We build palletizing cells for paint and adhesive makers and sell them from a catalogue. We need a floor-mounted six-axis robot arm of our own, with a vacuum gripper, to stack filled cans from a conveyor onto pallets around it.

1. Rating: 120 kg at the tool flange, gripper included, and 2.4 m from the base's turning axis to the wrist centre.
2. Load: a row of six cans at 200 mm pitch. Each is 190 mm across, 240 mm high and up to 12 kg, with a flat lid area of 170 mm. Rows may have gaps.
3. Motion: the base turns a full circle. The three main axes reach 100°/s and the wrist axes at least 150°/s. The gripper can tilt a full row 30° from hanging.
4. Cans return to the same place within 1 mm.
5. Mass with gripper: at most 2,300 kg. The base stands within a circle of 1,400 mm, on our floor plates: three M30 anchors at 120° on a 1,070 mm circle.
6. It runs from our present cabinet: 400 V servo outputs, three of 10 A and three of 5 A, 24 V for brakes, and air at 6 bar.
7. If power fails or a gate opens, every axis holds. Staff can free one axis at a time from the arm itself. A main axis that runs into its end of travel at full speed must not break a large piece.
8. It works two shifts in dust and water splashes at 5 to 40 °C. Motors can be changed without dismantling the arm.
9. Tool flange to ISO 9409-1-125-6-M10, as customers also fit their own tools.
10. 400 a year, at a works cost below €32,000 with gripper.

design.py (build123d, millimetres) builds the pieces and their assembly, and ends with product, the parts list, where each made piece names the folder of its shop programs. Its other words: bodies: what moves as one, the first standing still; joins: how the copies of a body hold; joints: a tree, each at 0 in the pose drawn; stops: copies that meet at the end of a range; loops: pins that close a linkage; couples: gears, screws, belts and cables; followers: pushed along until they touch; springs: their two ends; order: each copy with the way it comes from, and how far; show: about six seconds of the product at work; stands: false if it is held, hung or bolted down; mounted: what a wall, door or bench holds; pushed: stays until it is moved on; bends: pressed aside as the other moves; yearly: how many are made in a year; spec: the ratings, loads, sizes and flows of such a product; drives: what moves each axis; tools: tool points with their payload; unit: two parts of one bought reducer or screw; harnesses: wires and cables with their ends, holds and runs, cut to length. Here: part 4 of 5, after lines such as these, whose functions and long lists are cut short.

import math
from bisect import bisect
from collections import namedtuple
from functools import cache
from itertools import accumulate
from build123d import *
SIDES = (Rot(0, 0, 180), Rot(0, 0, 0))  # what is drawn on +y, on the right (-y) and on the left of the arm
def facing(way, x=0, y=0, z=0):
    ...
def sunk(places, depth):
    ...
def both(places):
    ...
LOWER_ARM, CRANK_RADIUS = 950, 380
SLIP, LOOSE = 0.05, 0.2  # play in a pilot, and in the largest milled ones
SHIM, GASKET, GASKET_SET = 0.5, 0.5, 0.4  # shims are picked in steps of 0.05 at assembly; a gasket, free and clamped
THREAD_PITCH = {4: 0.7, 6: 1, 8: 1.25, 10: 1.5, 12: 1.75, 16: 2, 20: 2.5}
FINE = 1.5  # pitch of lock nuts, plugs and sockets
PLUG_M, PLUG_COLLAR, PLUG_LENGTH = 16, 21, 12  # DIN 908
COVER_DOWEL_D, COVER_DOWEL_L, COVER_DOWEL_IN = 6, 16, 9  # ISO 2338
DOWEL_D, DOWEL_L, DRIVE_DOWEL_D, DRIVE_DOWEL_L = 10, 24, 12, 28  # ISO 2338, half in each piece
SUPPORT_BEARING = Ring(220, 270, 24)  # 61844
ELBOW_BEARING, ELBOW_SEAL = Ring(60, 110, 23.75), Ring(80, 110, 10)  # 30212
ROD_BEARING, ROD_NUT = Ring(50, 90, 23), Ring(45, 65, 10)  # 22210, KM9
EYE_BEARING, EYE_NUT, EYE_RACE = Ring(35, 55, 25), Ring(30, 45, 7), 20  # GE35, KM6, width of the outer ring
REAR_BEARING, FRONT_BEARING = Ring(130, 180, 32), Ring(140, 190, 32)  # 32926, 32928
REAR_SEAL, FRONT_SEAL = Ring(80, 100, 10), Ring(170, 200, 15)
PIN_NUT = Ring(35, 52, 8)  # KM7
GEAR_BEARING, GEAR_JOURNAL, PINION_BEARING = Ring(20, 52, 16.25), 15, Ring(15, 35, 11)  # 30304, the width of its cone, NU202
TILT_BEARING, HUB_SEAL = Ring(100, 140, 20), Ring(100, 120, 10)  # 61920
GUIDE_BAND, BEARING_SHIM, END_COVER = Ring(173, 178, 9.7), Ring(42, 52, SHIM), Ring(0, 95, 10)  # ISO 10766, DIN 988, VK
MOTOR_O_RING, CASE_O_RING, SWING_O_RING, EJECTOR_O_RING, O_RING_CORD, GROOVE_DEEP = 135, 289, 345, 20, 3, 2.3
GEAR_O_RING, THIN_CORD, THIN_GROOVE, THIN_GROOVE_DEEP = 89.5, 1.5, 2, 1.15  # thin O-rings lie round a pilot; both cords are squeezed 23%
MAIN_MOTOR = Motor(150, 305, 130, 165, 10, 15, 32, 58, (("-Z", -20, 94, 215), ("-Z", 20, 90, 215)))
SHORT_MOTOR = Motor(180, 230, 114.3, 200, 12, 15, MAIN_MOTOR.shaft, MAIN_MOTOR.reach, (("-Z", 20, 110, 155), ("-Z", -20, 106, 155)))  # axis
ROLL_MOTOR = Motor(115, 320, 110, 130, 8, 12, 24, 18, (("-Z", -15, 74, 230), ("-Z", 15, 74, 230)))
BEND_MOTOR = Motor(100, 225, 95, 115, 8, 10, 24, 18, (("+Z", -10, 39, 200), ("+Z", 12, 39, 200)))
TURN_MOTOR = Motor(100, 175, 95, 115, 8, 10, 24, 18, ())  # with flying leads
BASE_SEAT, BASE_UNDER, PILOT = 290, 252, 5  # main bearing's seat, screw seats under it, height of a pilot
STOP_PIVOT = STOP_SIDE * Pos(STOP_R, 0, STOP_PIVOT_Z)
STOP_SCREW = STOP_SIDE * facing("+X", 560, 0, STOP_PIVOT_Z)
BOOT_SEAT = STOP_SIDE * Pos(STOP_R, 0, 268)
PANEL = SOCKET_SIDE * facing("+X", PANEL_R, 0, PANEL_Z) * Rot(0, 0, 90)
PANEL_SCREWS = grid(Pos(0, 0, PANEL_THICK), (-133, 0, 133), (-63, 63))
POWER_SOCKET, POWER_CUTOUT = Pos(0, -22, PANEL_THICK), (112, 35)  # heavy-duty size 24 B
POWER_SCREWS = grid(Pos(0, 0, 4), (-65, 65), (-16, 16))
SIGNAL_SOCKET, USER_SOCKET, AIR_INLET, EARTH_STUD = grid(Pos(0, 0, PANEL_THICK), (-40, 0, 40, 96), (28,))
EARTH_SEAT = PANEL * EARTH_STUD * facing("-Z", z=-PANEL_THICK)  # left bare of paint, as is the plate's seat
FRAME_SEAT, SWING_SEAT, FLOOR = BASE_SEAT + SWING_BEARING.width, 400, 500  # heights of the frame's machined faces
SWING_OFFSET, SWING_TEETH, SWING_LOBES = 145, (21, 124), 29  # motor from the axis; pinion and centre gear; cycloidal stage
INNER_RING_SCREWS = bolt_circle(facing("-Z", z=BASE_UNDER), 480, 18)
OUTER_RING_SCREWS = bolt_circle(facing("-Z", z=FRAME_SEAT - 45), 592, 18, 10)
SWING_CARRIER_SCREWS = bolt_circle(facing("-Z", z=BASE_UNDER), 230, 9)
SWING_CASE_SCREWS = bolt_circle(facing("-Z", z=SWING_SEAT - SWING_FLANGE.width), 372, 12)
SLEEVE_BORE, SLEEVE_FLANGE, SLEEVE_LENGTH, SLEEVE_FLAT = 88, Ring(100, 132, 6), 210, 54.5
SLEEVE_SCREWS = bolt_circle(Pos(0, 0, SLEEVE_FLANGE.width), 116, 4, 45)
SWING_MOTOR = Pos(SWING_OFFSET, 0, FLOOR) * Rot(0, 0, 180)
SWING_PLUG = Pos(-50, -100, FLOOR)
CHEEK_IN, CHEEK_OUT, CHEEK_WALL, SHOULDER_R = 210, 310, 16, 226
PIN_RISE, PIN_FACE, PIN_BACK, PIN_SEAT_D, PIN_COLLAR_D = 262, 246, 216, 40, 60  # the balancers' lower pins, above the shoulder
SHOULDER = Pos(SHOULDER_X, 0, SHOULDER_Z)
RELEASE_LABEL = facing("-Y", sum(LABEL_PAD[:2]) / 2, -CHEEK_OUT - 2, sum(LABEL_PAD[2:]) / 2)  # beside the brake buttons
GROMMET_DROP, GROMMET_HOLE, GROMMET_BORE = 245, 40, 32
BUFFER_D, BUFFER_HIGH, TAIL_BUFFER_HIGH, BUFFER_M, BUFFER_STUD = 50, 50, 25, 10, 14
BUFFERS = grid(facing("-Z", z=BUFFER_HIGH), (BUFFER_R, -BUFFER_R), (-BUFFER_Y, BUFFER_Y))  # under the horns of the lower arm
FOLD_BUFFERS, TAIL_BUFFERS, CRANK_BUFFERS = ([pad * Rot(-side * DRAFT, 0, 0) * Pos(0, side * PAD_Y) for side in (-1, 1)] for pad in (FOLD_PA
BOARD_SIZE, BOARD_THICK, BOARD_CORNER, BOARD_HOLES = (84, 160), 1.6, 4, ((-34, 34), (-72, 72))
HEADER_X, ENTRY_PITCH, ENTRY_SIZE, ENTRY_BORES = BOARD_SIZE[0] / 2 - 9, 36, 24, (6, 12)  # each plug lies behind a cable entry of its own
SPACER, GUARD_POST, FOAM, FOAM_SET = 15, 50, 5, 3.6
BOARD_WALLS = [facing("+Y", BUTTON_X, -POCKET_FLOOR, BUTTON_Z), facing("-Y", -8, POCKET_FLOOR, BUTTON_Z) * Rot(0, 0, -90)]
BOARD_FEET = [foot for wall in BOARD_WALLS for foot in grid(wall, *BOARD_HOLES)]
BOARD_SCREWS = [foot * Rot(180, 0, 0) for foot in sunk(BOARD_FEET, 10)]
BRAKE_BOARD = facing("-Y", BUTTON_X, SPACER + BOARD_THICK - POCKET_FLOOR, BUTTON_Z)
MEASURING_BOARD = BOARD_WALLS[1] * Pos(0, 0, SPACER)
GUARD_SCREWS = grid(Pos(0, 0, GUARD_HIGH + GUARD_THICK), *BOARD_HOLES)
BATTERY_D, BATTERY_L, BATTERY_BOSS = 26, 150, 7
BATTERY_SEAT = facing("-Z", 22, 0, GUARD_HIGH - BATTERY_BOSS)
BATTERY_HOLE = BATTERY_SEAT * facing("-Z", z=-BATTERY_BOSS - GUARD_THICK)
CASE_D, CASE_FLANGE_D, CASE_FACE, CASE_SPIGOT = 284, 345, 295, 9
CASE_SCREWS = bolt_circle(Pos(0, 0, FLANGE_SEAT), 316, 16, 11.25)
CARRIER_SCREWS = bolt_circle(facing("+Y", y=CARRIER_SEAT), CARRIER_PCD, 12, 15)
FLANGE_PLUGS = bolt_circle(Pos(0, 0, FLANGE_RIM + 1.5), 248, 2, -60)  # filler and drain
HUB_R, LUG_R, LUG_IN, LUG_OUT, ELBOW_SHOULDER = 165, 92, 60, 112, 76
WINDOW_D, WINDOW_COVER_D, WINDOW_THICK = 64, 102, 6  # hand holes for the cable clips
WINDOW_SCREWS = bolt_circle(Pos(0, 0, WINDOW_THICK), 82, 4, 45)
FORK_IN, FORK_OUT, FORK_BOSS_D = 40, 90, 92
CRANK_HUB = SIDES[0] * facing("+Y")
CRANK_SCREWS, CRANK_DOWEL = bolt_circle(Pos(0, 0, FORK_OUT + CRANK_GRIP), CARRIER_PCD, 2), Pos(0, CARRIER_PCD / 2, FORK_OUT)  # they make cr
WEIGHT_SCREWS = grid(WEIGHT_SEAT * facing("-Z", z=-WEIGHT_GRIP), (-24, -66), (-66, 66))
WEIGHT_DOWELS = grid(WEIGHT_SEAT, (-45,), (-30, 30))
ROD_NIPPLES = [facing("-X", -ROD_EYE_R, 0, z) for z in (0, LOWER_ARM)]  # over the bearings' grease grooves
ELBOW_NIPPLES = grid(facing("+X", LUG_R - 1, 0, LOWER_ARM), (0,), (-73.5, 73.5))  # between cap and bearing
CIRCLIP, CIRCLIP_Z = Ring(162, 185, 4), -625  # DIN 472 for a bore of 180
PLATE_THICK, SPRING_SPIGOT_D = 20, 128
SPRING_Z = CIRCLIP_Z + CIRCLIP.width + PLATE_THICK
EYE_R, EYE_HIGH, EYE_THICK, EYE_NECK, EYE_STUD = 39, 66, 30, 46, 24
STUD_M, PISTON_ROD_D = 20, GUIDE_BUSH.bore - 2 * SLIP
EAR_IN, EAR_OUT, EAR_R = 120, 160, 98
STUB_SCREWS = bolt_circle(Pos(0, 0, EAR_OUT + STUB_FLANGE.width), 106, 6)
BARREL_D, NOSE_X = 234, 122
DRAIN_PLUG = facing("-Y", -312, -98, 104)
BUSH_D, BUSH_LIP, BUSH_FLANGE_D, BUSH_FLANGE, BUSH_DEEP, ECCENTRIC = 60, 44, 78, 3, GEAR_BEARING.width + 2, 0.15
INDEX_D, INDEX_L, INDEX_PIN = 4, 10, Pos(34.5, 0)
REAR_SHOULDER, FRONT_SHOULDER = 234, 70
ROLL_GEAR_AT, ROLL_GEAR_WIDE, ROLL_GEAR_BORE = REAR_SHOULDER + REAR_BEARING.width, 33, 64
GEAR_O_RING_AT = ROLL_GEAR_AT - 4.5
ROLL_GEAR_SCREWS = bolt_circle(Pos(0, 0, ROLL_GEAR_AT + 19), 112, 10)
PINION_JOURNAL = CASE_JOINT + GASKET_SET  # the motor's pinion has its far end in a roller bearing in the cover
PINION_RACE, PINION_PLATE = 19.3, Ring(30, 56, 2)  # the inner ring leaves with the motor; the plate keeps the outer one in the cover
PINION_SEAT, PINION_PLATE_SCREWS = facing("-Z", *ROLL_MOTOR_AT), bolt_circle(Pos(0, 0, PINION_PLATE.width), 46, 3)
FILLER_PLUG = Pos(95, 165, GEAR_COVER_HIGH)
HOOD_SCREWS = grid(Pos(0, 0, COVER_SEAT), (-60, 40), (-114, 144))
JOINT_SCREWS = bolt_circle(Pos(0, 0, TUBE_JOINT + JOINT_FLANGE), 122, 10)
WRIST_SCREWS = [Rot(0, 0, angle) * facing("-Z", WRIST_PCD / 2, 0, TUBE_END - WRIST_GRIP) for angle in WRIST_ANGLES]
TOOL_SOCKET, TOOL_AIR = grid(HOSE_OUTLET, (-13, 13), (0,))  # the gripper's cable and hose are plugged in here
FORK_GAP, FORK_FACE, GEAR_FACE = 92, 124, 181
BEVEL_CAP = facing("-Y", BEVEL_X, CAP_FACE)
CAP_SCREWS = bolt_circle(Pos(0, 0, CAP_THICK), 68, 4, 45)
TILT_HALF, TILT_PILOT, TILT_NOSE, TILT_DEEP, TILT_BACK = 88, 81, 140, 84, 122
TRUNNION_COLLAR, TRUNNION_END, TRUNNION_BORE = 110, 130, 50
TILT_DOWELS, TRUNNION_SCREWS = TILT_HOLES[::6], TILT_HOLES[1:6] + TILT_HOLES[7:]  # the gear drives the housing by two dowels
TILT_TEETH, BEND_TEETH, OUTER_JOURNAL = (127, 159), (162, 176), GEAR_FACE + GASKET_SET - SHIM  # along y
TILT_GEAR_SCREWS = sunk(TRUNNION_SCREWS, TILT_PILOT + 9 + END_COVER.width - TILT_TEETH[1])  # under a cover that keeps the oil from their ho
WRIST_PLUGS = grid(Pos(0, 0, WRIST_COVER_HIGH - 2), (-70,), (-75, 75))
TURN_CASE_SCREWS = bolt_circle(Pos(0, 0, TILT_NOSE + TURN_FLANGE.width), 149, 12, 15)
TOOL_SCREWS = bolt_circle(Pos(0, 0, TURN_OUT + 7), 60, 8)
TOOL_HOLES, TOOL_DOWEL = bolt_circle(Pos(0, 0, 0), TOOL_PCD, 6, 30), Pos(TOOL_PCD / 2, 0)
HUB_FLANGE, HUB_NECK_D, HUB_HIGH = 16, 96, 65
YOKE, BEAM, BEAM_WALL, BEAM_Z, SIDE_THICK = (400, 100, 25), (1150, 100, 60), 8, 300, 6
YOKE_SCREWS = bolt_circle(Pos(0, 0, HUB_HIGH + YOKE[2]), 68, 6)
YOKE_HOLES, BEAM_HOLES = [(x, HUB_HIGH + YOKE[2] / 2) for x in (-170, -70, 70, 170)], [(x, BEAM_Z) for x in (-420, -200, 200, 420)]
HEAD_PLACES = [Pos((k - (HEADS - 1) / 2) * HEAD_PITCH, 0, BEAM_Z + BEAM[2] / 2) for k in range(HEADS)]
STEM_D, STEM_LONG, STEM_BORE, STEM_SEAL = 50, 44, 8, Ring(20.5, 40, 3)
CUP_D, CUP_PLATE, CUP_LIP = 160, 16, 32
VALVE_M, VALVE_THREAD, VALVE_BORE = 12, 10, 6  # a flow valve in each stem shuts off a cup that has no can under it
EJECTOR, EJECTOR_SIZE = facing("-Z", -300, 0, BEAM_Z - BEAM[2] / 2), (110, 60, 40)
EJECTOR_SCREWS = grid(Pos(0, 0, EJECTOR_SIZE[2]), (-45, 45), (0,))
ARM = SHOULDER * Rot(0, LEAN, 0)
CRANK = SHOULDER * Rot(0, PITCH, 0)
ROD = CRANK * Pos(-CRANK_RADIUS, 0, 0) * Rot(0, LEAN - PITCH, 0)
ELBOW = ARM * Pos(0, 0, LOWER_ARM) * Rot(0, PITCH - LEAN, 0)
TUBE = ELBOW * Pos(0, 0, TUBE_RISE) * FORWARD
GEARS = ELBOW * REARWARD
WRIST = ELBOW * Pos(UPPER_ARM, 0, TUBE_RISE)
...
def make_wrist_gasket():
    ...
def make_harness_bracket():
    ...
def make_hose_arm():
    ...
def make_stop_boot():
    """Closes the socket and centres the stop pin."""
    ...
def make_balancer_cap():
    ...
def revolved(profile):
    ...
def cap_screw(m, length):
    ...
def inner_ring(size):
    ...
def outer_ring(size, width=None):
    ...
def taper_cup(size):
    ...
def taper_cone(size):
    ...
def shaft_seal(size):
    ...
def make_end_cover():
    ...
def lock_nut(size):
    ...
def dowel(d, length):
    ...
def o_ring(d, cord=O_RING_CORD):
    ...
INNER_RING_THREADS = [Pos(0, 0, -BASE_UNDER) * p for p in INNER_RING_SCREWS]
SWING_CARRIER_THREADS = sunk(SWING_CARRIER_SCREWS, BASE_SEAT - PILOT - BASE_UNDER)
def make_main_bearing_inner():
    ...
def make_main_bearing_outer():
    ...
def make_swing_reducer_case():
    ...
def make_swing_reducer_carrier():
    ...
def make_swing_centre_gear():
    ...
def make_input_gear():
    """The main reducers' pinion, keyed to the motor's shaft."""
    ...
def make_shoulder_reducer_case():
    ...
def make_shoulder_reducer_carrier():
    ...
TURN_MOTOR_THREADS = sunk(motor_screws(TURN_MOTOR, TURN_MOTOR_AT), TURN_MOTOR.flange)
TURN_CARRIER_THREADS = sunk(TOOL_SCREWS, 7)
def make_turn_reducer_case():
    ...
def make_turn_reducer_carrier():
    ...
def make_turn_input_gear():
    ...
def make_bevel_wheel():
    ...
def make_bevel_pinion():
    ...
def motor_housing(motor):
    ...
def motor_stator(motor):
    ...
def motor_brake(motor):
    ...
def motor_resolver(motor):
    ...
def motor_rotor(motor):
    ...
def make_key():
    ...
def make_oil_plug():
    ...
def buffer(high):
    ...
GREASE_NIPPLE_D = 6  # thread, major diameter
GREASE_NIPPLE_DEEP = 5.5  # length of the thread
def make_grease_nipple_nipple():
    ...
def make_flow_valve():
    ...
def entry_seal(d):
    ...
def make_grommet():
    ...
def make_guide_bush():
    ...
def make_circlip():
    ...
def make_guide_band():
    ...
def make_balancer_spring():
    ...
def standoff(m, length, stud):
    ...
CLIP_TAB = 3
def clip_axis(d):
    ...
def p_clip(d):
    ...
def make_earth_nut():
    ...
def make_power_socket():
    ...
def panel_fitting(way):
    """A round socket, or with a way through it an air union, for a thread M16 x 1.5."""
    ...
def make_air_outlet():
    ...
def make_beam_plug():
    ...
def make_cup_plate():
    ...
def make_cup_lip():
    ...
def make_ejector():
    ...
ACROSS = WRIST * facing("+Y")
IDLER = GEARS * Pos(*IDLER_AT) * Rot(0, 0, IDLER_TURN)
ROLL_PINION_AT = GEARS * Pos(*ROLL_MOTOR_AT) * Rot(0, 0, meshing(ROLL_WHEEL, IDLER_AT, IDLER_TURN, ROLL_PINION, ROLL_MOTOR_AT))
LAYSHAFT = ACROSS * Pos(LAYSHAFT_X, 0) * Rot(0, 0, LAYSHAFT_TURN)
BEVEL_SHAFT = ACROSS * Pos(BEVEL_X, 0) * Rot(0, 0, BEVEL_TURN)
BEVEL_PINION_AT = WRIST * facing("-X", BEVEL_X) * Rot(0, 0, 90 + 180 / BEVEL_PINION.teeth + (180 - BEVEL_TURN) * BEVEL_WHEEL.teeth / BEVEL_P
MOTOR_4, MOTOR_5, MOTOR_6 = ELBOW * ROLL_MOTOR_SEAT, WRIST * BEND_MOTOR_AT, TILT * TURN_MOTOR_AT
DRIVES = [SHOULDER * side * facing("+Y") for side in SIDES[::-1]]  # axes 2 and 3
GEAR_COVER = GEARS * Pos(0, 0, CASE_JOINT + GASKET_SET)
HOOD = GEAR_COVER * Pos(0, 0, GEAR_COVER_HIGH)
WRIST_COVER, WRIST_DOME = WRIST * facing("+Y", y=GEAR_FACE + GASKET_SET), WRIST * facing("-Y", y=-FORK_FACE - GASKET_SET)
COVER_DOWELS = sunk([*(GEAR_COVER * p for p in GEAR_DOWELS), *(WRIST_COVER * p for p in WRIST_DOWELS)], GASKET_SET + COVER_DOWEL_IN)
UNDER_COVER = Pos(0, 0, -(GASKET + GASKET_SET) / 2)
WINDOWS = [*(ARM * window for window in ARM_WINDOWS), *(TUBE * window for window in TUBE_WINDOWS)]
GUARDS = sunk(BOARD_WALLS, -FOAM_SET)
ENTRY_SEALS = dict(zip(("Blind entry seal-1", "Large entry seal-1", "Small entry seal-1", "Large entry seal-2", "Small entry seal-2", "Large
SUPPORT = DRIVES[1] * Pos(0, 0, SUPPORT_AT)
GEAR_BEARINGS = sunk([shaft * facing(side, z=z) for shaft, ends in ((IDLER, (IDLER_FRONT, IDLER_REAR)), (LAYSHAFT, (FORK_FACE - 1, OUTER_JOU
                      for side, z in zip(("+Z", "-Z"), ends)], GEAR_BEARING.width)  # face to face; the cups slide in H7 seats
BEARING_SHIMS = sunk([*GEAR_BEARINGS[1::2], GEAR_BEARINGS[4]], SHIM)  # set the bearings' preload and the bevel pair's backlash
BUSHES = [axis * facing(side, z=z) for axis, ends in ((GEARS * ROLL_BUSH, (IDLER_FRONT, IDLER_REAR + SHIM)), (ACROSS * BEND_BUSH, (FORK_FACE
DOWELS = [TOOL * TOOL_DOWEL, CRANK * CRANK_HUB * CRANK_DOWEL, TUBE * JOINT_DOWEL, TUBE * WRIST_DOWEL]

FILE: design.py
DRIVE_DOWELS = [*(CRANK * p for p in WEIGHT_DOWELS), *(TILT * facing("+Y") * p for p in TILT_DOWELS)]
END_COVERS = [TILT * facing("+Y", y=TILT_TEETH[1] - END_COVER.width), *(ARM * p for p in both([facing("-Y", 0, LUG_IN + 1 + END_COVER.width, LOWER_ARM)]))]
TILT_BEARINGS = [WRIST * p for p in both([facing("+Y", y=FORK_FACE - TILT_BEARING.width)])]
EYE_BEARINGS = sunk(STUBS + PINS, -EYE_SEAT)
OIL_PLUGS = [SWING_PLUG, *(drive * Pos(0, 0, CASE_FACE) * p for drive in DRIVES for p in FLANGE_PLUGS), ELBOW * DRAIN_PLUG, GEAR_COVER * FILLER_PLUG, *(WRIST_COVER * p for p in WRIST_PLUGS)]
GROMMETS = [SHOULDER * side * facing("+Y", 0, CHEEK_OUT, -GROMMET_DROP) for side in SIDES]
POSTS, LONG_POSTS = [*FLOOR_POSTS, WINDOWS[0] * WINDOW_POST, WINDOWS[2] * WINDOW_POST, BASE_POST * Pos(0, 0, LONG_POST)], [BASE_POST, WINDOWS[1] * WINDOW_POST]
POST_TOPS, LONG_POST_TOPS = sunk(POSTS, -POST), sunk(LONG_POSTS, -LONG_POST)
CLIPS = {  # the bundle that each holds, and where it sits
    "Trunk clip-1": (TRUNK_D, POST_TOPS[4]), "Trunk clip-2": (TRUNK_D, POST_TOPS[0]),
    "Arm clip-1": (ARM_BUNDLE_D, BRACKET * BRACKET_CLIP), "Arm clip-2": (ARM_BUNDLE_D, POST_TOPS[2]), "Arm clip-3": (ARM_BUNDLE_D, LONG_POST_TOPS[1]), "Arm clip-4": (ARM_BUNDLE_D, ELBOW * TAIL_CLIP),
    "Arm clip-5": (ARM_BUNDLE_D, POST_TOPS[1]), "Tube clip-1": (TUBE_BUNDLE_D, POST_TOPS[3]),
    **{f"Hose clip-{k}": (HOSE_D, place) for k, place in enumerate([TUBE * TUBE_CLIP, *(TUBE * HOSE_ARM * p for p in BOOM_CLIPS), TOOL * GRIPPER_CLIP_AT], 1)},
    "Wrist clip-1": (WRIST_BUNDLE_D, WRIST * WRIST_CLIP), "Battery clip-1": (BATTERY_D, GUARDS[1] * BATTERY_SEAT),
}
BATTERY = GUARDS[1] * BATTERY_SEAT * clip_axis(BATTERY_D)


def on(links, places):
    return [link * place for link in (links if isinstance(links, list) else [links]) for place in places]


SCREWS = {  # thread, length, seats
    "stop pin": (16, 150, [STOP_SCREW]),
    "connector plate": (6, 16, on(PANEL, PANEL_SCREWS)),
    "power socket": (4, 10, on(PANEL * POWER_SOCKET, POWER_SCREWS)),
    "inner ring": (12, 60, INNER_RING_SCREWS),
    "outer ring": (12, 65, OUTER_RING_SCREWS),
    "swing carrier": (16, 55, SWING_CARRIER_SCREWS),
    "swing case": (12, 60, SWING_CASE_SCREWS),
    "sleeve": (6, 16, on(Pos(0, 0, FLOOR), SLEEVE_SCREWS)),
    "bracket": (6, 16, on(BRACKET, BRACKET_SCREWS)),
    "motor 1": (12, 30, motor_screws(SHORT_MOTOR, SWING_MOTOR)),
    **{f"motor {k + 2}": (10, 30, motor_screws(MAIN_MOTOR, place)) for k, place in enumerate(MAIN_MOTORS)},
    **{f"case {k + 2}": (12, 70, on(drive * Pos(0, 0, CASE_FACE), CASE_SCREWS)) for k, drive in enumerate(DRIVES)},
    "carrier 2": (16, 110, on(ARM, CARRIER_SCREWS)),
    "carrier 3": (16, 220, on(CRANK * SIDES[0], CARRIER_SCREWS)),
    "crank": (12, 120, on(CRANK * CRANK_HUB, CRANK_SCREWS)),
    **{f"board {k + 1}": (4, 16, BOARD_SCREWS[4 * k:4 * k + 4]) for k in (0, 1)},
    **{f"guard {k + 1}": (4, 16, on(guard, GUARD_SCREWS)) for k, guard in enumerate(GUARDS)},
    "guard blank": (6, 10, [GUARDS[0] * BATTERY_HOLE]),
    **{f"window {k + 1}": (6, 16, on(window, WINDOW_SCREWS)) for k, window in enumerate(WINDOWS)},
    "hatch blank": (6, 10, [WINDOWS[3] * Pos(WINDOW_POST.position.X, 0, WINDOW_THICK)]),
    **{f"elbow {k + 1}": (10, 30, on(stub, STUB_SCREWS)) for k, stub in enumerate(STUBS)},
    "counterweight": (20, 140, on(CRANK, WEIGHT_SCREWS)),
    "roll gear": (10, 35, on(GEARS, ROLL_GEAR_SCREWS)),
    "gear cover": (6, 20, on(GEAR_COVER, GEAR_COVER_SCREWS)),
    "bearing plate": (4, 10, on(GEAR_COVER * PINION_SEAT, PINION_PLATE_SCREWS)),
    "hood": (6, 20, on(HOOD, HOOD_SCREWS)),
    "motor 4": (8, 25, motor_screws(ROLL_MOTOR, MOTOR_4)),
    "motor 5": (8, 25, motor_screws(BEND_MOTOR, MOTOR_5)),
    "motor 6": (8, 25, motor_screws(TURN_MOTOR, MOTOR_6)),
    "arm tube": (12, 45, on(TUBE, JOINT_SCREWS)),
    "hose arm": (8, 25, on(TUBE * HOSE_ARM, HOSE_ARM_SCREWS)),
    "wrist": (12, 45, on(TUBE, WRIST_SCREWS)),
    "bearing cap": (6, 16, on(WRIST * BEVEL_CAP, CAP_SCREWS)),
    "wrist gear cover": (6, 20, on(WRIST_COVER, WRIST_COVER_SCREWS)),
    "wrist cable cover": (6, 20, on(WRIST_DOME, DOME_SCREWS)),
    "trunnion": (8, 60, on(TILT * facing("-Y"), sunk(TRUNNION_SCREWS, TILT_PILOT + 10 - TRUNNION_END))),
    "tilt gear": (8, 80, on(TILT * facing("+Y"), TILT_GEAR_SCREWS)),
    "turn case": (6, 30, on(TILT, TURN_CASE_SCREWS)),
    "tool flange": (8, 20, on(TILT, TOOL_SCREWS)),
    "hub": (10, 30, on(TOOL, sunk(TOOL_HOLES, -HUB_FLANGE))),
    "yoke": (10, 45, on(TOOL, YOKE_SCREWS)),
    **{f"gripper side {k + 1}": (8, 20, on(TOOL * side, [facing("+Y", x, BEAM[1] / 2 + SIDE_THICK, z) for x, z in YOKE_HOLES + BEAM_HOLES])) for k, side in enumerate(SIDES)},
    "ejector": (6, 50, on(TOOL * EJECTOR, EJECTOR_SCREWS)),
    **{name: (6, 10 if name in ("Arm clip-1", "Hose clip-4") else 12, [place * Pos(0, 0, CLIP_TAB)]) for name, (_, place) in CLIPS.items()},
}


def at(places, piece):
    return [place * piece for place in places]


def screws(m, length):
    return at([place for *size, places in SCREWS.values() if size == [m, length] for place in places], cap_screw(m, length))


def clips(kind):
    return [place * p_clip(d) for name, (d, place) in CLIPS.items() if name.startswith(kind)]


def entry_seals(kind, d):
    return [place * entry_seal(d) for name, place in ENTRY_SEALS.items() if name.startswith(kind)]


if __name__ == "__main__":
    assembly = Compound(children=[
        Pos() * make_base(),  # Base-1
        STOP_PIVOT * make_stop_pin(),  # Stop pin-1
        BOOT_SEAT * make_stop_boot(),  # Stop boot-1
        PANEL * make_connector_plate(),  # Connector plate-1
        PANEL * POWER_SOCKET * make_power_socket(),  # Power socket-1
        *at([PANEL * SIGNAL_SOCKET, PANEL * USER_SOCKET, TUBE * TOOL_SOCKET], panel_fitting(0)),  # Signal socket
        PANEL * AIR_INLET * panel_fitting(8),  # Air inlet-1
        TUBE * TOOL_AIR * make_air_outlet(),  # Air outlet-1
        PANEL * EARTH_STUD * cap_screw(6, 16),  # Earth stud-1
        EARTH_SEAT * Pos(0, 0, 1) * make_earth_nut(),  # Earth nut-1
        Pos(0, 0, BASE_SEAT) * make_main_bearing_inner(),  # Main bearing inner-1
        Pos(0, 0, BASE_SEAT) * make_main_bearing_outer(),  # Main bearing outer-1
        Pos() * make_swing_reducer_case(),  # Swing reducer case-1
        Pos() * make_swing_reducer_carrier(),  # Swing reducer carrier-1
        Pos() * make_swing_centre_gear(),  # Swing centre gear-1
        SWING_MOTOR * make_input_gear(),  # Swing input gear-1
        *at([Pos(0, 0, BASE_SEAT + PILOT), ACROSS * Pos(0, 0, FORK_GAP + 1)], shaft_seal(HUB_SEAL)),  # Hub seal
        Pos() * make_frame(),  # Frame-1
        Pos(0, 0, FLOOR) * make_cable_sleeve(),  # Cable sleeve-1
        BRACKET * make_harness_bracket(),  # Harness bracket-1
        BRAKE_BOARD * make_brake_board(),  # Brake board-1
        MEASURING_BOARD * make_measuring_board(),  # Measuring board-1
        *at(BOARD_FEET, standoff(4, SPACER, 0)),  # Board spacer
        *at(sunk(BOARD_FEET, -SPACER - BOARD_THICK), standoff(4, GUARD_POST, 8)),  # Guard post
        *at(GUARDS, make_board_guard()),  # Board guard
        *at(sunk(BOARD_WALLS, (FOAM - FOAM_SET) / 2), make_guard_gasket()),  # Guard gasket
        *entry_seals("Blind", 0),  # Blind entry seal
        *entry_seals("Small", ENTRY_BORES[0]),  # Small entry seal
        *entry_seals("Large", ENTRY_BORES[1]),  # Large entry seal
        BOARD_WALLS[0] * facing("-Z") * make_button_membrane(),  # Button membrane-1
        RELEASE_LABEL * prism(belt(oblong(-23, 23, -67, 67, 3)), 0, 0.5),  # Release label-1
        BATTERY * revolved([(0, -BATTERY_L / 2), (BATTERY_D, -BATTERY_L / 2, 2), (BATTERY_D, BATTERY_L / 2, 2), (0, BATTERY_L / 2)]),  # Battery-1
        SWING_MOTOR * motor_housing(SHORT_MOTOR),  # Swing motor housing-1
        SWING_MOTOR * motor_stator(SHORT_MOTOR),  # Swing motor stator-1
        SWING_MOTOR * motor_rotor(SHORT_MOTOR),  # Swing motor rotor-1
        SWING_MOTOR * motor_brake(SHORT_MOTOR),  # Swing motor brake-1
        SWING_MOTOR * motor_resolver(SHORT_MOTOR),  # Swing motor resolver-1
        *at(MAIN_MOTORS, motor_housing(MAIN_MOTOR)),  # Main motor housing
        *at(MAIN_MOTORS, motor_stator(MAIN_MOTOR)),  # Main motor stator
        *at(MAIN_MOTORS, motor_rotor(MAIN_MOTOR)),  # Main motor rotor
        *at(MAIN_MOTORS, motor_brake(MAIN_MOTOR)),  # Main motor brake
        *at(MAIN_MOTORS, motor_resolver(MAIN_MOTOR)),  # Main motor resolver
        *at(sunk([SWING_MOTOR, *MAIN_MOTORS], O_RING_CORD / 2 - GROOVE_DEEP), o_ring(MOTOR_O_RING)),  # Motor O-ring
        *at(DRIVES, make_shoulder_reducer_case()),  # Shoulder reducer case
        *at([ARM * facing("+Y"), CRANK * CRANK_HUB], make_shoulder_reducer_carrier()),  # Shoulder reducer carrier
        *at(MAIN_MOTORS, make_input_gear()),  # Shoulder input gear
        *at(sunk(DRIVES, GROOVE_DEEP - O_RING_CORD / 2 - CASE_FACE), o_ring(CASE_O_RING)),  # Case O-ring
        *at(sunk(DRIVES, -CASE_FACE), make_motor_flange()),  # Motor flange
        ARM * make_lower_arm(),  # Lower arm-1
        *at(on(ARM, BUFFERS + FOLD_BUFFERS) + CRANK_BUFFERS, buffer(BUFFER_HIGH)),  # Buffer
        *at(on(ARM, TAIL_BUFFERS), buffer(TAIL_BUFFER_HIGH)),  # Tail buffer
        *at(on(ARM, ELBOW_NIPPLES) + on(ROD, ROD_NIPPLES), make_grease_nipple_nipple()),  # Grease nipple
        *at(WINDOWS, make_window_cover()),  # Window cover
        SUPPORT * inner_ring(SUPPORT_BEARING),  # Support bearing inner-1
        SUPPORT * outer_ring(SUPPORT_BEARING),  # Support bearing outer-1
        CRANK * CRANK_HUB * make_crank_shaft(),  # Crank shaft-1
        CRANK * make_crank(),  # Crank-1
        CRANK * make_counterweight(),  # Counterweight-1
        ROD * make_parallel_rod(),  # Parallel rod-1
        *at(ROD_ENDS, make_rod_shaft()),  # Rod shaft
        *at(ROD_ENDS, make_thrust_washer()),  # Thrust washer
        *at(on(ROD_ENDS, [facing("-Z"), facing("+Z")]), make_rod_seal()),  # Rod seal
        *at(sunk(ROD_ENDS, ROD_BEARING.width / 2), inner_ring(ROD_BEARING)),  # Rod bearing inner
        *at(sunk(ROD_ENDS, ROD_BEARING.width / 2), outer_ring(ROD_BEARING)),  # Rod bearing outer
        *at(sunk(ROD_ENDS, -FORK_OUT), lock_nut(ROD_NUT)),  # Rod nut
        *at(PINS, make_balancer_pin()),  # Balancer pin
        *at(on(PINS, [facing("-Z", z=PIN_BACK)]), lock_nut(PIN_NUT)),  # Pin nut
        *at(BALANCERS, make_balancer_head()),  # Balancer head
        *at(BALANCERS, make_balancer_cap()),  # Balancer cap
        *at(BALANCERS, make_balancer_tube()),  # Balancer tube
        *at(BALANCERS, make_balancer_end()),  # Balancer end
        *at(sunk(BALANCERS, PLATE_THICK - SPRING_Z), make_guide_bush()),  # Guide bush
        *at(sunk(BALANCERS, -CIRCLIP_Z), make_circlip()),  # Circlip
        *at(sunk(BALANCERS, -SPRING_Z), make_balancer_spring()),  # Balancer spring
        *at(BALANCERS, make_piston()),  # Piston
        *at(sunk(BALANCERS, -BAND_Z), make_guide_band()),  # Guide band
        *at(BALANCERS, make_piston_rod()),  # Piston rod
        *at(on(BALANCERS, [SIDES[0] * facing("-Y", z=-BALANCER_LONG)]), make_balancer_eye()),  # Balancer eye
        *at(EYE_BEARINGS, inner_ring(EYE_BEARING)),  # Eye bearing inner
        *at(EYE_BEARINGS, outer_ring(EYE_BEARING, EYE_RACE)),  # Eye bearing outer
        *at(sunk(EYE_BEARINGS, -EYE_BEARING.width), lock_nut(EYE_NUT)),  # Eye nut
        *at(STUBS, make_elbow_shaft()),  # Elbow shaft
        *at(sunk(STUBS, -ELBOW_SHOULDER), taper_cone(ELBOW_BEARING)),  # Elbow bearing inner
        *at(sunk(STUBS, -ELBOW_SHOULDER), taper_cup(ELBOW_BEARING)),  # Elbow bearing outer
        *at(on(STUBS, [facing("-Z", z=LUG_OUT)]), shaft_seal(ELBOW_SEAL)),  # Elbow seal
        ELBOW * make_upper_arm_housing(),  # Upper arm housing-1
        GEAR_COVER * make_gear_cover(),  # Gear cover-1
        HOOD * make_cable_hood(),  # Cable hood-1
        GEARS * Pos(0, 0, REAR_SHOULDER) * taper_cone(REAR_BEARING),  # Rear bearing inner-1
        GEARS * Pos(0, 0, REAR_SHOULDER) * taper_cup(REAR_BEARING),  # Rear bearing outer-1
        TUBE * Pos(0, 0, FRONT_SHOULDER) * taper_cone(FRONT_BEARING),  # Front bearing inner-1
        TUBE * Pos(0, 0, FRONT_SHOULDER) * taper_cup(FRONT_BEARING),  # Front bearing outer-1
        HOOD * facing("-Z", z=-1) * shaft_seal(REAR_SEAL),  # Rear seal-1
        TUBE * facing("-Z", z=NOSE_X - 1) * shaft_seal(FRONT_SEAL),  # Front seal-1
        TUBE * make_tube_shaft(),  # Tube shaft-1
        GEARS * Pos(0, 0, ROLL_GEAR_AT - SHIM) * make_gear_shim(),  # Gear shim-1
        GEARS * make_roll_gear(),  # Roll gear-1
        IDLER * make_roll_layshaft(),  # Roll layshaft-1
        IDLER * make_roll_wheel(),  # Roll wheel-1
        ROLL_PINION_AT * make_roll_pinion(),  # Roll pinion-1
        ROLL_PINION_AT * Pos(0, 0, PINION_JOURNAL) * drum(PINION_RACE, 0, PINION_BEARING.width, inside=PINION_BEARING.bore),  # Pinion bearing inner-1
        ROLL_PINION_AT * Pos(0, 0, PINION_JOURNAL) * drum(PINION_BEARING.outside, 0, PINION_BEARING.width, inside=PINION_RACE + LOOSE),  # Pinion bearing outer-1
        GEAR_COVER * PINION_SEAT * make_bearing_plate(),  # Bearing plate-1
        *at(BUSHES, make_eccentric_bush()),  # Eccentric bush
        *at(on(BUSHES, sunk([INDEX_PIN], INDEX_L - BUSH_FLANGE)), dowel(INDEX_D, INDEX_L)),  # Index pin
        *at(GEAR_BEARINGS, taper_cone(GEAR_BEARING)),  # Gear bearing inner
        *at(GEAR_BEARINGS, taper_cup(GEAR_BEARING)),  # Gear bearing outer
        *at([IDLER * key_place(IDLER_KEY), LAYSHAFT * key_place(LAYSHAFT_KEY), BEVEL_SHAFT * key_place(BEVEL_KEY)], make_key()),  # Key
        MOTOR_4 * motor_housing(ROLL_MOTOR),  # Roll motor housing-1
        MOTOR_4 * motor_stator(ROLL_MOTOR),  # Roll motor stator-1
        MOTOR_4 * motor_rotor(ROLL_MOTOR),  # Roll motor rotor-1
        MOTOR_4 * motor_brake(ROLL_MOTOR),  # Roll motor brake-1
        MOTOR_4 * motor_resolver(ROLL_MOTOR),  # Roll motor resolver-1
        TUBE * make_arm_tube(),  # Arm tube-1
        TUBE * HOSE_ARM * make_hose_arm(),  # Hose arm-1
        MOTOR_5 * motor_housing(BEND_MOTOR),  # Bend motor housing-1
        MOTOR_5 * motor_stator(BEND_MOTOR),  # Bend motor stator-1
        MOTOR_5 * motor_rotor(BEND_MOTOR),  # Bend motor rotor-1
        MOTOR_5 * motor_brake(BEND_MOTOR),  # Bend motor brake-1
        MOTOR_5 * motor_resolver(BEND_MOTOR),  # Bend motor resolver-1
        WRIST * make_wrist_housing(),  # Wrist housing-1
        WRIST_COVER * make_wrist_gear_cover(),  # Wrist gear cover-1
        WRIST_DOME * make_wrist_cable_cover(),  # Wrist cable cover-1
        WRIST * BEVEL_CAP * make_bearing_cap(),  # Bearing cap-1
        BEVEL_PINION_AT * make_bevel_pinion(),  # Bevel pinion-1
        BEVEL_SHAFT * make_bevel_wheel(),  # Bevel wheel-1
        BEVEL_SHAFT * make_bevel_shaft(),  # Bevel shaft-1
        LAYSHAFT * make_bend_layshaft(),  # Bend layshaft-1
        LAYSHAFT * make_bend_wheel(),  # Bend wheel-1
        TILT * facing("+Y") * make_tilt_gear(),  # Tilt gear-1
        *at(END_COVERS, make_end_cover()),  # End cover
        TILT * facing("-Y") * make_trunnion(),  # Trunnion-1
        *at(TILT_BEARINGS, inner_ring(TILT_BEARING)),  # Tilt bearing inner
        *at(TILT_BEARINGS, outer_ring(TILT_BEARING)),  # Tilt bearing outer
        TILT * make_tilt_housing(),  # Tilt housing-1
        MOTOR_6 * motor_housing(TURN_MOTOR),  # Turn motor housing-1
        MOTOR_6 * motor_stator(TURN_MOTOR),  # Turn motor stator-1
        MOTOR_6 * motor_rotor(TURN_MOTOR),  # Turn motor rotor-1
        MOTOR_6 * motor_brake(TURN_MOTOR),  # Turn motor brake-1
        MOTOR_6 * motor_resolver(TURN_MOTOR),  # Turn motor resolver-1
        TILT * make_turn_reducer_case(),  # Turn reducer case-1
        TILT * make_turn_reducer_carrier(),  # Turn reducer carrier-1
        TILT * make_turn_input_gear(),  # Turn input gear-1
        TILT * make_tool_flange(),  # Tool flange-1
        *at(sunk(DOWELS, DOWEL_L / 2), dowel(DOWEL_D, DOWEL_L)),  # Dowel
        *at(sunk(DRIVE_DOWELS, DRIVE_DOWEL_L / 2), dowel(DRIVE_DOWEL_D, DRIVE_DOWEL_L)),  # Drive dowel
        TOOL * make_gripper_hub(),  # Gripper hub-1
        TOOL * make_gripper_yoke(),  # Gripper yoke-1
        *at([TOOL * facing("-Y", y=y) for y in (-BEAM[1] / 2, BEAM[1] / 2 + SIDE_THICK)], make_gripper_side()),  # Gripper side
        TOOL * make_gripper_beam(),  # Gripper beam-1
        *at(on(TOOL, both([facing("+X", BEAM[0] / 2, 0, BEAM_Z)])), make_beam_plug()),  # Beam plug
        *at(on(TOOL, HEAD_PLACES + sunk(HEAD_PLACES, STEM_SEAL.width - STEM_LONG)), drum(STEM_SEAL.outside, 0, STEM_SEAL.width, inside=STEM_SEAL.bore)),  # Stem seal
        *at(on(TOOL, HEAD_PLACES), make_cup_stem()),  # Cup stem
        *at(on(TOOL, on(HEAD_PLACES, [VALVE_SEAT])), make_flow_valve()),  # Flow valve
        *at(on(TOOL, sunk(HEAD_PLACES, -STEM_LONG)), make_cup_plate()),  # Cup plate
        *at(on(TOOL, sunk(HEAD_PLACES, -STEM_LONG)), make_cup_lip()),  # Cup lip
        TOOL * EJECTOR * make_ejector(),  # Ejector-1
        *at(sunk(STUBS, -EAR_OUT), make_elbow_shim()),  # Elbow shim
        TILT * facing("-Y", y=-FORK_FACE) * make_tilt_shim(),  # Tilt shim-1

        *at(BEARING_SHIMS, shim(BEARING_SHIM.bore, BEARING_SHIM.outside - 2 * SLIP)),  # Bearing shim
        *at(COVER_DOWELS, dowel(COVER_DOWEL_D, COVER_DOWEL_L)),  # Cover dowel
        GEAR_COVER * UNDER_COVER * make_gear_gasket(),  # Gear gasket-1
        *at([WRIST_COVER * UNDER_COVER, WRIST_DOME * UNDER_COVER], make_wrist_gasket()),  # Wrist gasket
        Pos(0, 0, SWING_SEAT + O_RING_CORD / 2 - GROOVE_DEEP) * o_ring(SWING_O_RING),  # Swing O-ring-1
        Pos(0, 0, FLOOR - THIN_GROOVE_DEEP / 2) * o_ring(SLEEVE_FLANGE.bore, THIN_CORD),  # Sleeve O-ring-1
        GEARS * Pos(0, 0, GEAR_O_RING_AT) * o_ring(GEAR_O_RING, THIN_CORD),  # Gear O-ring-1
        MOTOR_4 * Pos(0, 0, -THIN_GROOVE_DEEP / 2) * o_ring(ROLL_MOTOR.pilot, THIN_CORD),  # Roll O-ring-1
        *at(sunk([MOTOR_5, MOTOR_6], THIN_GROOVE_DEEP / 2), o_ring(BEND_MOTOR.pilot, THIN_CORD)),  # Wrist O-ring
        WRIST * BEVEL_CAP * Pos(0, 0, -THIN_GROOVE_DEEP / 2) * o_ring(GEAR_BEARING.outside, THIN_CORD),  # Cap O-ring-1
        TOOL * EJECTOR * Pos(0, 0, GROOVE_DEEP - O_RING_CORD / 2) * o_ring(EJECTOR_O_RING),  # Ejector O-ring-1
        *at(OIL_PLUGS, make_oil_plug()),  # Oil plug
        *at(GROMMETS, make_grommet()),  # Grommet
        *at(POSTS, standoff(6, POST, WINDOW_THICK)),  # Clip post
        *at(LONG_POSTS, standoff(6, LONG_POST, WINDOW_THICK)),  # Long clip post
        *clips("Trunk clip"),  # Trunk clip
        *clips("Arm clip"),  # Arm clip
        *clips("Tube clip"),  # Tube clip
        *clips("Hose clip"),  # Hose clip
        *clips("Wrist clip"),  # Wrist clip
        *clips("Battery clip"),  # Battery clip
        *screws(4, 10),  # Screw M4x10
        *screws(4, 16),  # Screw M4x16
        *screws(6, 10),  # Screw M6x10
        *screws(6, 12),  # Screw M6x12
        *screws(6, 16),  # Screw M6x16
        *screws(6, 20),  # Screw M6x20
        *screws(6, 30),  # Screw M6x30
        *screws(6, 50),  # Screw M6x50
        *screws(8, 20),  # Screw M8x20
        *screws(8, 25),  # Screw M8x25
        *screws(8, 60),  # Screw M8x60
        *screws(8, 80),  # Screw M8x80
        *screws(10, 30),  # Screw M10x30
        *screws(10, 35),  # Screw M10x35
        *screws(10, 45),  # Screw M10x45
        *screws(12, 30),  # Screw M12x30
        *screws(12, 45),  # Screw M12x45
        *screws(12, 60),  # Screw M12x60
        *screws(12, 65),  # Screw M12x65
        *screws(12, 70),  # Screw M12x70
        *screws(12, 120),  # Screw M12x120
        *screws(16, 55),  # Screw M16x55
        *screws(16, 110),  # Screw M16x110
        *screws(16, 150),  # Screw M16x150
        *screws(16, 220),  # Screw M16x220
        *screws(20, 140),  # Screw M20x140
    ])

# ---- The product: pieces, order of assembly, joints and wiring

ORANGE = "#d2602f paint"
MOTOR_PARTS = {"housing": (0.25, ORANGE), "stator": (0.42, "copper"), "rotor": (0.22, "steel"), "brake": (0.104, "blackened steel"), "resolver": (0.006, "brass")}  # share of the mass, look


def made(material, finish, *names):
    return {name: {"folder": name.lower().replace(" ", "_"), "material": material, "finish": finish} for name in names}


def point(place, *offset):
    return [round(v, 3) for v in (place * Pos(*offset) if offset else place).position]


def way(place, *direction):
    return [round(v, 6) for v in ((place * Pos(*(direction or (0, 0, 1)))).position - place.position).normalized()]


def tapped(places, m, depth, pitch=None):
    return [{"male": False, "d": m, "pitch": pitch or THREAD_PITCH[m], "from": point(p), "to": point(p, 0, 0, -depth)} for p in places]


def stud(m, start, end, pitch=FINE):
    return [{"male": True, "d": m, "pitch": pitch, "from": [0, 0, start], "to": [0, 0, end]}]


def bought(what, grams, finish="steel", material="steel", **more):
    return {"bought": what, "grams": grams, "finish": finish, "material": material, **more}


def bearing(name, what, grams, inner=0.5):
    return {f"{name} {ring}": bought(what, round(grams * share), "ground steel", "bearing steel 100Cr6") for ring, share in (("inner", inner), ("outer", 1 - inner))}


def servo(name, what, grams):
    return {f"{name} motor {part}": bought(f"AC servo motor {what}, with 24 V holding brake, resolver and thermistor", round(grams * share), finish) for part, (share, finish) in MOTOR_PARTS.items()}


def seal(size, grams):
    return bought(f"rotary shaft seal {size.bore} x {size.outside} x {size.width}, type A, nbr", grams, "black rubber", "rubber NBR")


def post(m, length, stud_length, grams):
    threads = tapped([Pos(0, 0, length)], m, 12 if stud_length else length) + (stud(m, 0, -stud_length, THREAD_PITCH[m]) if stud_length else [])
    return bought(f"hexagon standoff M{m} x {length}, {'male-female' if stud_length else 'tapped through'}", grams, "zinc steel", threads=threads)


SWING_RATIO, SHOULDER_RATIO, TURN_RATIO = SWING_TEETH[1] / SWING_TEETH[0] * SWING_LOBES, 180, 81
SWING_REDUCER = "hollow two-stage cycloidal reducer 171:1, 3200 N m, with centre gear of 124 and input gear of 21 teeth"
SHOULDER_REDUCER = "two-stage cycloidal reducer 180:1, 3200 N m, with main bearings, seal and input gear"
TURN_REDUCER = "compact cycloidal reducer 81:1, 340 N m, with output bearing and input gear"
MAIN_BEARING, BEVEL_PAIR, SUCTION_CUP = "bolted crossed roller bearing 440 x 630 x 62, sealed", "lapped pair of straight bevel gears, module 2, 15 and 60 teeth", "suction plate 160 with NBR bellows lip, M20 x 1.5"

PIECES = {
    **made("ductile iron", ORANGE, "Base", "Frame", "Lower arm", "Crank", "Parallel rod", "Upper arm housing", "Arm tube", "Tilt housing"),
    **made("cast iron", ORANGE, "Motor flange"),
    **made("cast steel", ORANGE, "Counterweight"),
    **made("aluminium A356", ORANGE, "Gear cover", "Cable hood", "Wrist housing", "Wrist gear cover", "Wrist cable cover", "Board guard"),
    **made("case-hardening steel 16MnCr5", "ground steel", "Roll gear", "Roll layshaft", "Roll wheel", "Roll pinion", "Bevel shaft", "Bend layshaft", "Bend wheel", "Tilt gear"),
    **made("alloy steel 42CrMo4", ORANGE, "Elbow shaft", "Rod shaft", "Tube shaft", "Balancer pin"),
    **made("steel C45", "blackened steel", "Crank shaft", "Thrust washer", "Trunnion", "Bearing cap", "Cable sleeve", "Balancer end", "Piston", "Eccentric bush"),
    **made("alloy steel 42CrMo4", "zinc steel", "Stop pin"),
    **made("steel C45", "zinc steel", "Tool flange"),
    **made("steel C45", "chrome", "Piston rod"),
    **made("structural steel S355", ORANGE, "Balancer head", "Balancer tube", "Balancer eye", "Harness bracket"),
    **made("mild steel S235", ORANGE, "Connector plate", "Window cover"),
    **made("structural steel S355", "zinc steel", "Hose arm"),
    **made("steel DC01", "steel", "Gear shim", "Elbow shim", "Tilt shim", "Bearing plate"),
    **made("rubber NBR", "black rubber", "Gear gasket", "Wrist gasket"),  # aramid fibre bound with NBR
    **made("spring steel", "blackened steel", "Balancer spring"),
    **made("aluminium 6061-T6", "aluminium", "Gripper hub", "Gripper yoke", "Gripper side", "Gripper beam", "Cup stem"),
    **made("acetal (POM)", "black plastic", "Rod seal"),
    **made("rubber NBR", "#2c3038 rubber", "Stop boot"),
    **made("rubber NBR", "black rubber", "Button membrane"),
    **made("foam", "black rubber", "Guard gasket"),
    **made("rubber NBR", "#d2602f plastic", "Balancer cap"),
    **made("FR4", "green", "Brake board", "Measuring board"),
    "Main bearing inner": bought(MAIN_BEARING, 33000, "blackened steel", threads=tapped(INNER_RING_THREADS, 12, 26)),
    "Main bearing outer": bought(MAIN_BEARING, 35000, ORANGE),
    "Swing reducer case": bought(SWING_REDUCER, 27000),
    "Swing reducer carrier": bought(SWING_REDUCER, 36000, threads=tapped(SWING_CARRIER_THREADS, 16, 28)),
    "Swing centre gear": bought(SWING_REDUCER, 6500),
    "Swing input gear": bought(SWING_REDUCER, 500),
    "Shoulder reducer case": bought(SHOULDER_REDUCER, 19000, "blackened steel"),
    "Shoulder reducer carrier": bought(SHOULDER_REDUCER, 25000),
    "Shoulder input gear": bought(SHOULDER_REDUCER, 500),
    "Turn reducer case": bought(TURN_REDUCER, 4200, ORANGE, threads=tapped(TURN_MOTOR_THREADS, 8, 18)),
    "Turn reducer carrier": bought(TURN_REDUCER, 3400, threads=tapped(TURN_CARRIER_THREADS, 8, 16)),
    "Turn input gear": bought(TURN_REDUCER, 130),
    "Bevel pinion": bought(BEVEL_PAIR, 140),
    "Bevel wheel": bought(BEVEL_PAIR, 1100),
    **servo("Swing", "5.6 kW, 18 N m at 3000 rpm, 400 V 10 A, short frame 180", 25000),
    **servo("Main", "5.6 kW, 18 N m at 3000 rpm, 400 V 10 A", 25000),
    **servo("Roll", "2.3 kW, 12.5 N m at 1750 rpm, 400 V 5 A", 15000),
    **servo("Bend", "1.8 kW, 5.5 N m at 3200 rpm, 400 V 4 A", 8000),
    **servo("Turn", "1.2 kW, 4 N m at 3000 rpm, 400 V 3 A", 6000),
    **bearing("Support bearing", "sealed ball bearing 61844, 220 x 270 x 24", 3000),
    **bearing("Rod bearing", "spherical roller bearing 22210, 50 x 90 x 23", 630),
    **bearing("Eye bearing", "maintenance-free spherical plain bearing GE35, PTFE-lined and sealed, 35 x 55 x 25", 230),
    **bearing("Elbow bearing", "tapered roller bearing ISO 355 3EB, 60 x 110 x 23.75", 880, 0.7),
    **bearing("Rear bearing", "tapered roller bearing ISO 355 2CC, 130 x 180 x 32", 2400, 0.76),
    **bearing("Front bearing", "tapered roller bearing ISO 355 2CC, 140 x 190 x 32", 2550, 0.76),
    **bearing("Gear bearing", "tapered roller bearing ISO 355 2FB, 20 x 52 x 16.25", 170, 0.7),
    **bearing("Pinion bearing", "cylindrical roller bearing NU202, 15 x 35 x 11", 49, 0.2),
    **bearing("Tilt bearing", "sealed ball bearing 61920, 100 x 140 x 20", 830),
    "Hub seal": seal(HUB_SEAL, 80), "Elbow seal": seal(ELBOW_SEAL, 90), "Rear seal": seal(REAR_SEAL, 60), "Front seal": seal(FRONT_SEAL, 260),
    **{f"{name} O-ring": {"bought": f"ORING {d}x{O_RING_CORD}"} for name, d in (("Motor", MOTOR_O_RING), ("Case", CASE_O_RING), ("Swing", SWING_O_RING), ("Ejector", EJECTOR_O_RING))},
    **{f"{name} O-ring": {"bought": f"ORING {d}x{THIN_CORD}"} for name, d in (("Sleeve", SLEEVE_FLANGE.bore), ("Gear", GEAR_O_RING), ("Roll", ROLL_MOTOR.pilot), ("Wrist", BEND_MOTOR.pilot), ("Cap", GEAR_BEARING.outside))},
    "End cover": bought("sealing cap VK 95 x 10, nbr on a steel insert", 75, "black rubber", "rubber NBR"),
    "Bearing shim": bought("shim ring 42 x 52 x 0.5, steel, DIN 988", 3),
    "Guide band": bought("split PTFE guide ring 178 x 173 x 9.5, ISO 10766", 30, "brown plastic", "PTFE"),
    "Cover dowel": {"bought": f"ISO2338 {COVER_DOWEL_D}x{COVER_DOWEL_L}"},
    "Drive dowel": {"bought": f"ISO2338 {DRIVE_DOWEL_D}x{DRIVE_DOWEL_L}"},
    "Index pin": {"bought": f"ISO2338 {INDEX_D}x{INDEX_L}"},
    "Grease nipple": bought("grease nipple M6, DIN 71412 A, straight", 3, "zinc steel", threads=stud(GREASE_NIPPLE_D, -GREASE_NIPPLE_DEEP, 0, THREAD_PITCH[GREASE_NIPPLE_D])),
    "Earth stud": {"bought": "ISO4762 M6x16"},
    "Earth nut": bought("serrated flange nut M6, class 8, zinc plated, DIN 6923", 3, "zinc steel", threads=tapped([Pos(0, 0, 6)], 6, 6)),
    "Rod nut": bought("slotted shaft nut KM9, M45 x 1.5", 120, threads=tapped([Pos(0, 0, ROD_NUT.width)], ROD_NUT.bore, ROD_NUT.width, FINE)),
    "Eye nut": bought("slotted shaft nut KM6, M30 x 1.5", 45, ORANGE, threads=tapped([Pos(0, 0, EYE_NUT.width)], EYE_NUT.bore, EYE_NUT.width, FINE)),
    "Pin nut": bought("slotted shaft nut KM7, M35 x 1.5", 70, threads=tapped([Pos(0, 0, PIN_NUT.width)], PIN_NUT.bore, PIN_NUT.width, FINE)),
    "Key": bought("parallel key DIN 6885 A 8 x 7 x 18", 7),
    "Dowel": {"bought": "ISO2338 10x24"},
    "Circlip": bought("bore circlip DIN 472 180 x 4, groove 185 x 4.15", 165, "blackened steel", "spring steel"),
    "Guide bush": bought("sintered bronze bush 32 x 40 x 30", 95, "bronze", "sintered bronze"),
    "Oil plug": bought("magnetic screw plug M16 x 1.5 with captive seal", 24, "blackened steel", threads=stud(PLUG_M, 0, -PLUG_LENGTH)),
    **{name: bought(f"polyurethane stop buffer {BUFFER_D} x {high}, 90 Shore A, on a steel plate, stud M10", 50 + 2 * high, "black rubber", "rubber", threads=stud(BUFFER_M, 0, -BUFFER_STUD))
       for name, high in (("Buffer", BUFFER_HIGH), ("Tail buffer", TAIL_BUFFER_HIGH))},
    **{f"{kind} entry seal": bought(f"slide-in cable grommet 24 x 24, {holes}", 10, "black rubber", "rubber NBR") for kind, holes in (("Blind", "closed"), ("Small", "split, for one cable"), ("Large", "split, for several cables"))},
    "Grommet": bought("split cable bush for a hole of 40", 12, "#b8522a plastic", "rubber"),
    "Power socket": bought("heavy-duty bulkhead socket 24 B, 24 poles, 500 V 16 A, with a shield frame of eight screws on its leading earth contacts", 380, "grey paint", "aluminium"),
    "Signal socket": bought("M12 panel socket, 8 poles, thread M16 x 1.5", 25, "nickel", "brass", threads=stud(PLUG_M, 0, -12)),
    "Air inlet": bought("push-in bulkhead union for hose 8, thread M16 x 1.5", 30, "nickel", "brass", threads=stud(PLUG_M, 0, -12)),
    "Air outlet": bought("push-in bulkhead elbow for hose 8, thread M16 x 1.5", 55, "nickel", "brass", threads=stud(PLUG_M, 0, -12)),
    "Battery": bought("lithium battery pack 10.8 V 8 Ah, three C cells in a sleeve, with fuse, blocking diode and lead", 170, "blue plastic", "plastic"),
    "Release label": bought("printed aluminium label 46 x 134 x 0.5, self-adhesive: Support the arm first. A freed axis can sink.", 8, "#f2c230 paint", "aluminium"),
    "Board spacer": post(4, SPACER, 0, 4), "Guard post": post(4, GUARD_POST, 8, 13), "Clip post": post(6, POST, WINDOW_THICK, 67), "Long clip post": post(6, LONG_POST, WINDOW_THICK, 113),
    **{name[:-2]: bought(f"cushioned cable clamp DIN 3016-1, {d} x 15, for a screw M6", 6 + d / 2, "zinc steel") for name, (d, _) in CLIPS.items()},
    "Beam plug": bought("ribbed sealing plug for box tube 100 x 60 x 8", 100, "grey rubber", "rubber NBR"),
    "Stem seal": bought("fibre sealing washer 20.5 x 40 x 3", 4, "grey plastic", "plastic"),
    "Flow valve": bought("screw-in vacuum flow valve M12, ball type, shuts at 25 l/min, leaks 5 l/min", 12, "brass", "brass", threads=stud(VALVE_M, 0, -VALVE_THREAD, THREAD_PITCH[VALVE_M])),
    "Cup plate": bought(SUCTION_CUP, 520, "aluminium", "aluminium", threads=tapped([Pos(0, 0, CUP_PLATE)], STUD_M, CUP_PLATE, FINE)),
    "Cup lip": bought(SUCTION_CUP, 70, "grey rubber", "rubber NBR"),
    "Ejector": bought("compact vacuum ejector, 200 l/min, with 24 V 2 W valves, check valve and vacuum switch", 600, "aluminium", "aluminium"),
    **{f"Screw M{m}x{length}": {"bought": f"ISO4762 M{m}x{length}"} for m, length, _ in SCREWS.values()},
}
for name in ("Screw M12x70", "Screw M10x30", "Screw M6x20", "Screw M4x16", "Screw M16x150"):  # painted over with the robot
    PIECES[name]["finish"] = ORANGE
PIECES["Piston rod"]["threads"] = [t for thread in PISTON_THREADS for t in stud(*thread)]
PIECES["Cup stem"]["threads"] = [t for thread in STEM_THREADS for t in stud(*thread)]
PIECES["Piston"]["threads"] = tapped([facing("-Z", z=PISTON_Z)], STUD_M, 30)
PIECES["Balancer eye"]["threads"] = tapped([facing("+Y", y=EYE_HIGH)], STUD_M, EYE_STUD + 2 * FINE, FINE)
PIECES["Gripper beam"]["threads"] = tapped(HEAD_PLACES, STUD_M, BEAM_WALL, FINE)

# Screws are class 12.9. They, the shaft nuts, the posts and the piston rods' ends go in with locking compound, which is no join of its own here
# Threads that open into oil or vacuum, and the faces under the reducers' carriers, get liquid sealant
BODIES, JOINS = {"base": []}, []
UP, DOWN, LEFT, RIGHT = [0, 0, 1], [0, 0, -1], [0, 1, 0], [0, -1, 0]
AHEAD, BEHIND = way(TUBE), way(GEARS)


def put(link, copies, side, travel, press=None):
    """One step of the assembly; the copies move with link, and may be pressed into or onto another copy."""
    copies = [copies] if isinstance(copies, str) else copies
    BODIES.setdefault(link, []).extend(copies)
    JOINS.extend([copy, press, "press"] for copy in copies if press)
    return {"put": copies, "from": side, "travel": travel}


def together(*steps):
    """The parts of a bought unit go in as one."""
    return {**steps[0], "put": [copy for step in steps for copy in step["put"]]}


def round_corner(step, sideways):
    """What can't come straight in comes from the side first."""
    return {"put": step["put"], "path": [[step["travel"] * v for v in step["from"]], sideways]}


def group(name, steps, side, travel):
    return [{"group": name, "steps": steps}, {"put": ["@" + name], "from": side, "travel": travel}]


def some(name, first, last):
    return [f"{name}-{k}" for k in range(first, last + 1)]


def screw_on(link, label):
    m, length, places = SCREWS[label]
    before = sum(len(p) for *size, p in list(SCREWS.values())[:list(SCREWS).index(label)] if size == [m, length])
    return put(link, some(f"Screw M{m}x{length}", before + 1, before + len(places)), way(places[0]), length + 2)


def fit_bearing(name, k, inner, outer, side, travel):
    """inner and outer: the link and the copy that each ring is pressed to; None for a ring that slides."""
    return together(put(inner[0], f"{name} inner-{k}", side, travel, inner[1]), put(outer[0], f"{name} outer-{k}", side, travel, outer[1]))


def fit_motor(name, k, link, axis, place, travel):
    return together(*(put(f"rotor {axis}" if part == "rotor" else link, f"{name} motor {part}-{k}", way(place), travel) for part in MOTOR_PARTS))


def fit_clip(link, name, stand=None):
    side = way(CLIPS[name][1])
    return [*([put(link, stand, side, 10)] if stand else []), put(link, name, side, 10), screw_on(link, name)]


def fit_window(link, k, clip, stand):
    side = way(WINDOWS[k - 1])
    return [*group(f"window {k}", [put(link, f"Window cover-{k}", side, 10), *fit_clip(link, clip, stand)], side, 140), screw_on(link, f"window {k}")]


def fit_plug(link, k):
    return put(link, f"Oil plug-{k}", way(OIL_PLUGS[k - 1]), 30)


def fit_board(k, board):
    side, four = way(BOARD_WALLS[k - 1]), (4 * k - 3, 4 * k)
    steps = [put("frame", board, side, 10), put("frame", some("Guard post", *four), side, 12), put("frame", some("Board spacer", *four), way(BOARD_WALLS[k - 1], 0, 0, -1), 12)]
    return [put("frame", f"Guard gasket-{k}", side, 100), *group(f"board unit {k}", steps, side, 100), screw_on("frame", f"board {k}")]


def close_guard(k, inside):
    side = way(BOARD_WALLS[k - 1])
    return [put("frame", list(ENTRY_SEALS)[3 * k - 3:3 * k], side, 100), *group(f"guard unit {k}", [put("frame", f"Board guard-{k}", side, 10), *inside], side, 90), round_corner({**screw_on("frame", f"guard {k}"), "travel": 40}, [-250, 0, 0])]


def fit_bush(k, link, seat):
    side = way(BUSHES[k - 1])
    return [put(link, f"Index pin-{k}", side, 100, seat), put(link, f"Eccentric bush-{k}", side, 110)]


def fit_shoulder_drive(axis, link):
    k, side = axis - 1, way(DRIVES[axis - 2])
    return [
        together(put("frame", f"Shoulder reducer case-{k}", side, 130), put(link, f"Shoulder reducer carrier-{k}", side, 130), put(f"rotor {axis}", f"Shoulder input gear-{k}", side, 130, f"Main motor rotor-{k}")),
        screw_on(link, f"carrier {axis}"), put("frame", f"Case O-ring-{k}", side, 60), put("frame", f"Motor flange-{k}", side, 70), screw_on("frame", f"case {axis}"), fit_plug("frame", 2 * k), fit_plug("frame", 2 * k + 1),
        put("frame", f"Motor O-ring-{axis}", side, 20), fit_motor("Main", k, "frame", axis, MAIN_MOTORS[k - 1], 70), screw_on("frame", f"motor {axis}"),
    ]


def fit_balancer(k, side):
    """A slotted washer between eye and end takes the spring's force while the unit is fitted or changed."""
    cylinder, piston, up, down = f"balancer {k}", f"piston {k}", way(BALANCERS[0]), way(BALANCERS[0], 0, 0, -1)
    JOINS.append([f"Balancer head-{k}", f"Balancer tube-{k}", "weld"])  # MIG, all round
    JOINS.extend([[f"Circlip-{k}", f"Balancer tube-{k}", "snap"], [f"Guide band-{k}", f"Piston-{k}", "snap"]])
    spring = [put(piston, f"Piston rod-{k}", down, 10), put(piston, f"Piston-{k}", up, 40), put(piston, f"Guide band-{k}", up, 20), put(cylinder, f"Balancer spring-{k}", down, 540),
              *group(f"balancer end {k}", [put(cylinder, f"Balancer end-{k}", down, 10), put(cylinder, f"Guide bush-{k}", down, 40, f"Balancer end-{k}")], down, 70)]
    steps = [put(cylinder, f"Balancer tube-{k}", down, 10), put(cylinder, f"Balancer head-{k}", up, 30), *group(f"spring pack {k}", spring, down, 560), put(cylinder, f"Circlip-{k}", down, 40), put(piston, f"Balancer eye-{k}", down, 40),
             fit_bearing("Eye bearing", k, ("upper arm", f"Elbow shaft-{k}"), (cylinder, f"Balancer head-{k}"), side, 110), fit_bearing("Eye bearing", k + 2, ("frame", f"Balancer pin-{k}"), (piston, f"Balancer eye-{k}"), side, 40)]
    return [*group(f"balancer unit {k}", steps, side, 160), put("upper arm", f"Eye nut-{k}", side, 90), put("frame", f"Eye nut-{k + 2}", side, 30), put(cylinder, f"Balancer cap-{k}", side, 70, f"Balancer head-{k}")]


def rod_eye(k, link):
    return [fit_bearing("Rod bearing", k, (link, f"Rod shaft-{k}"), ("rod", "Parallel rod-1"), LEFT, 60), put("rod", f"Rod seal-{2 * k - 1}", RIGHT, 40, "Parallel rod-1"), put("rod", f"Rod seal-{2 * k}", LEFT, 40, "Parallel rod-1"), put(link, f"Thrust washer-{k}", LEFT, 40)]


def gear_shaft(link, shaft, k, place, *more):
    """A shaft goes in with its key."""
    return group(link + " unit", [put(link, shaft, way(place), 10), put(link, f"Key-{k}", way(place, 1, 0, 0), 20, shaft), *more], way(place), 230)


def through_pockets(step, places):
    """Each screw drops into its pocket from the side, and then goes home."""
    outward = [(place.position - (TUBE * Pos(0, 0, WRIST_SCREWS[0].position.Z)).position).normalized() for place in places]
    return [{"put": [copy], "path": [[step["travel"] * v for v in step["from"]], list(out * 40)]} for copy, out in zip(step["put"], outward)]


HOUSING, FORK, ROLL_CASE, BEND_CASE = ("upper arm", "Upper arm housing-1"), ("tube", "Wrist housing-1"), ("upper arm", None), ("tube", None)
ROLL_SHAFT, BEND_SHAFT, CROSS_SHAFT = ("roll layshaft", "Roll layshaft-1"), ("bend layshaft", "Bend layshaft-1"), ("bevel shaft", "Bevel shaft-1")
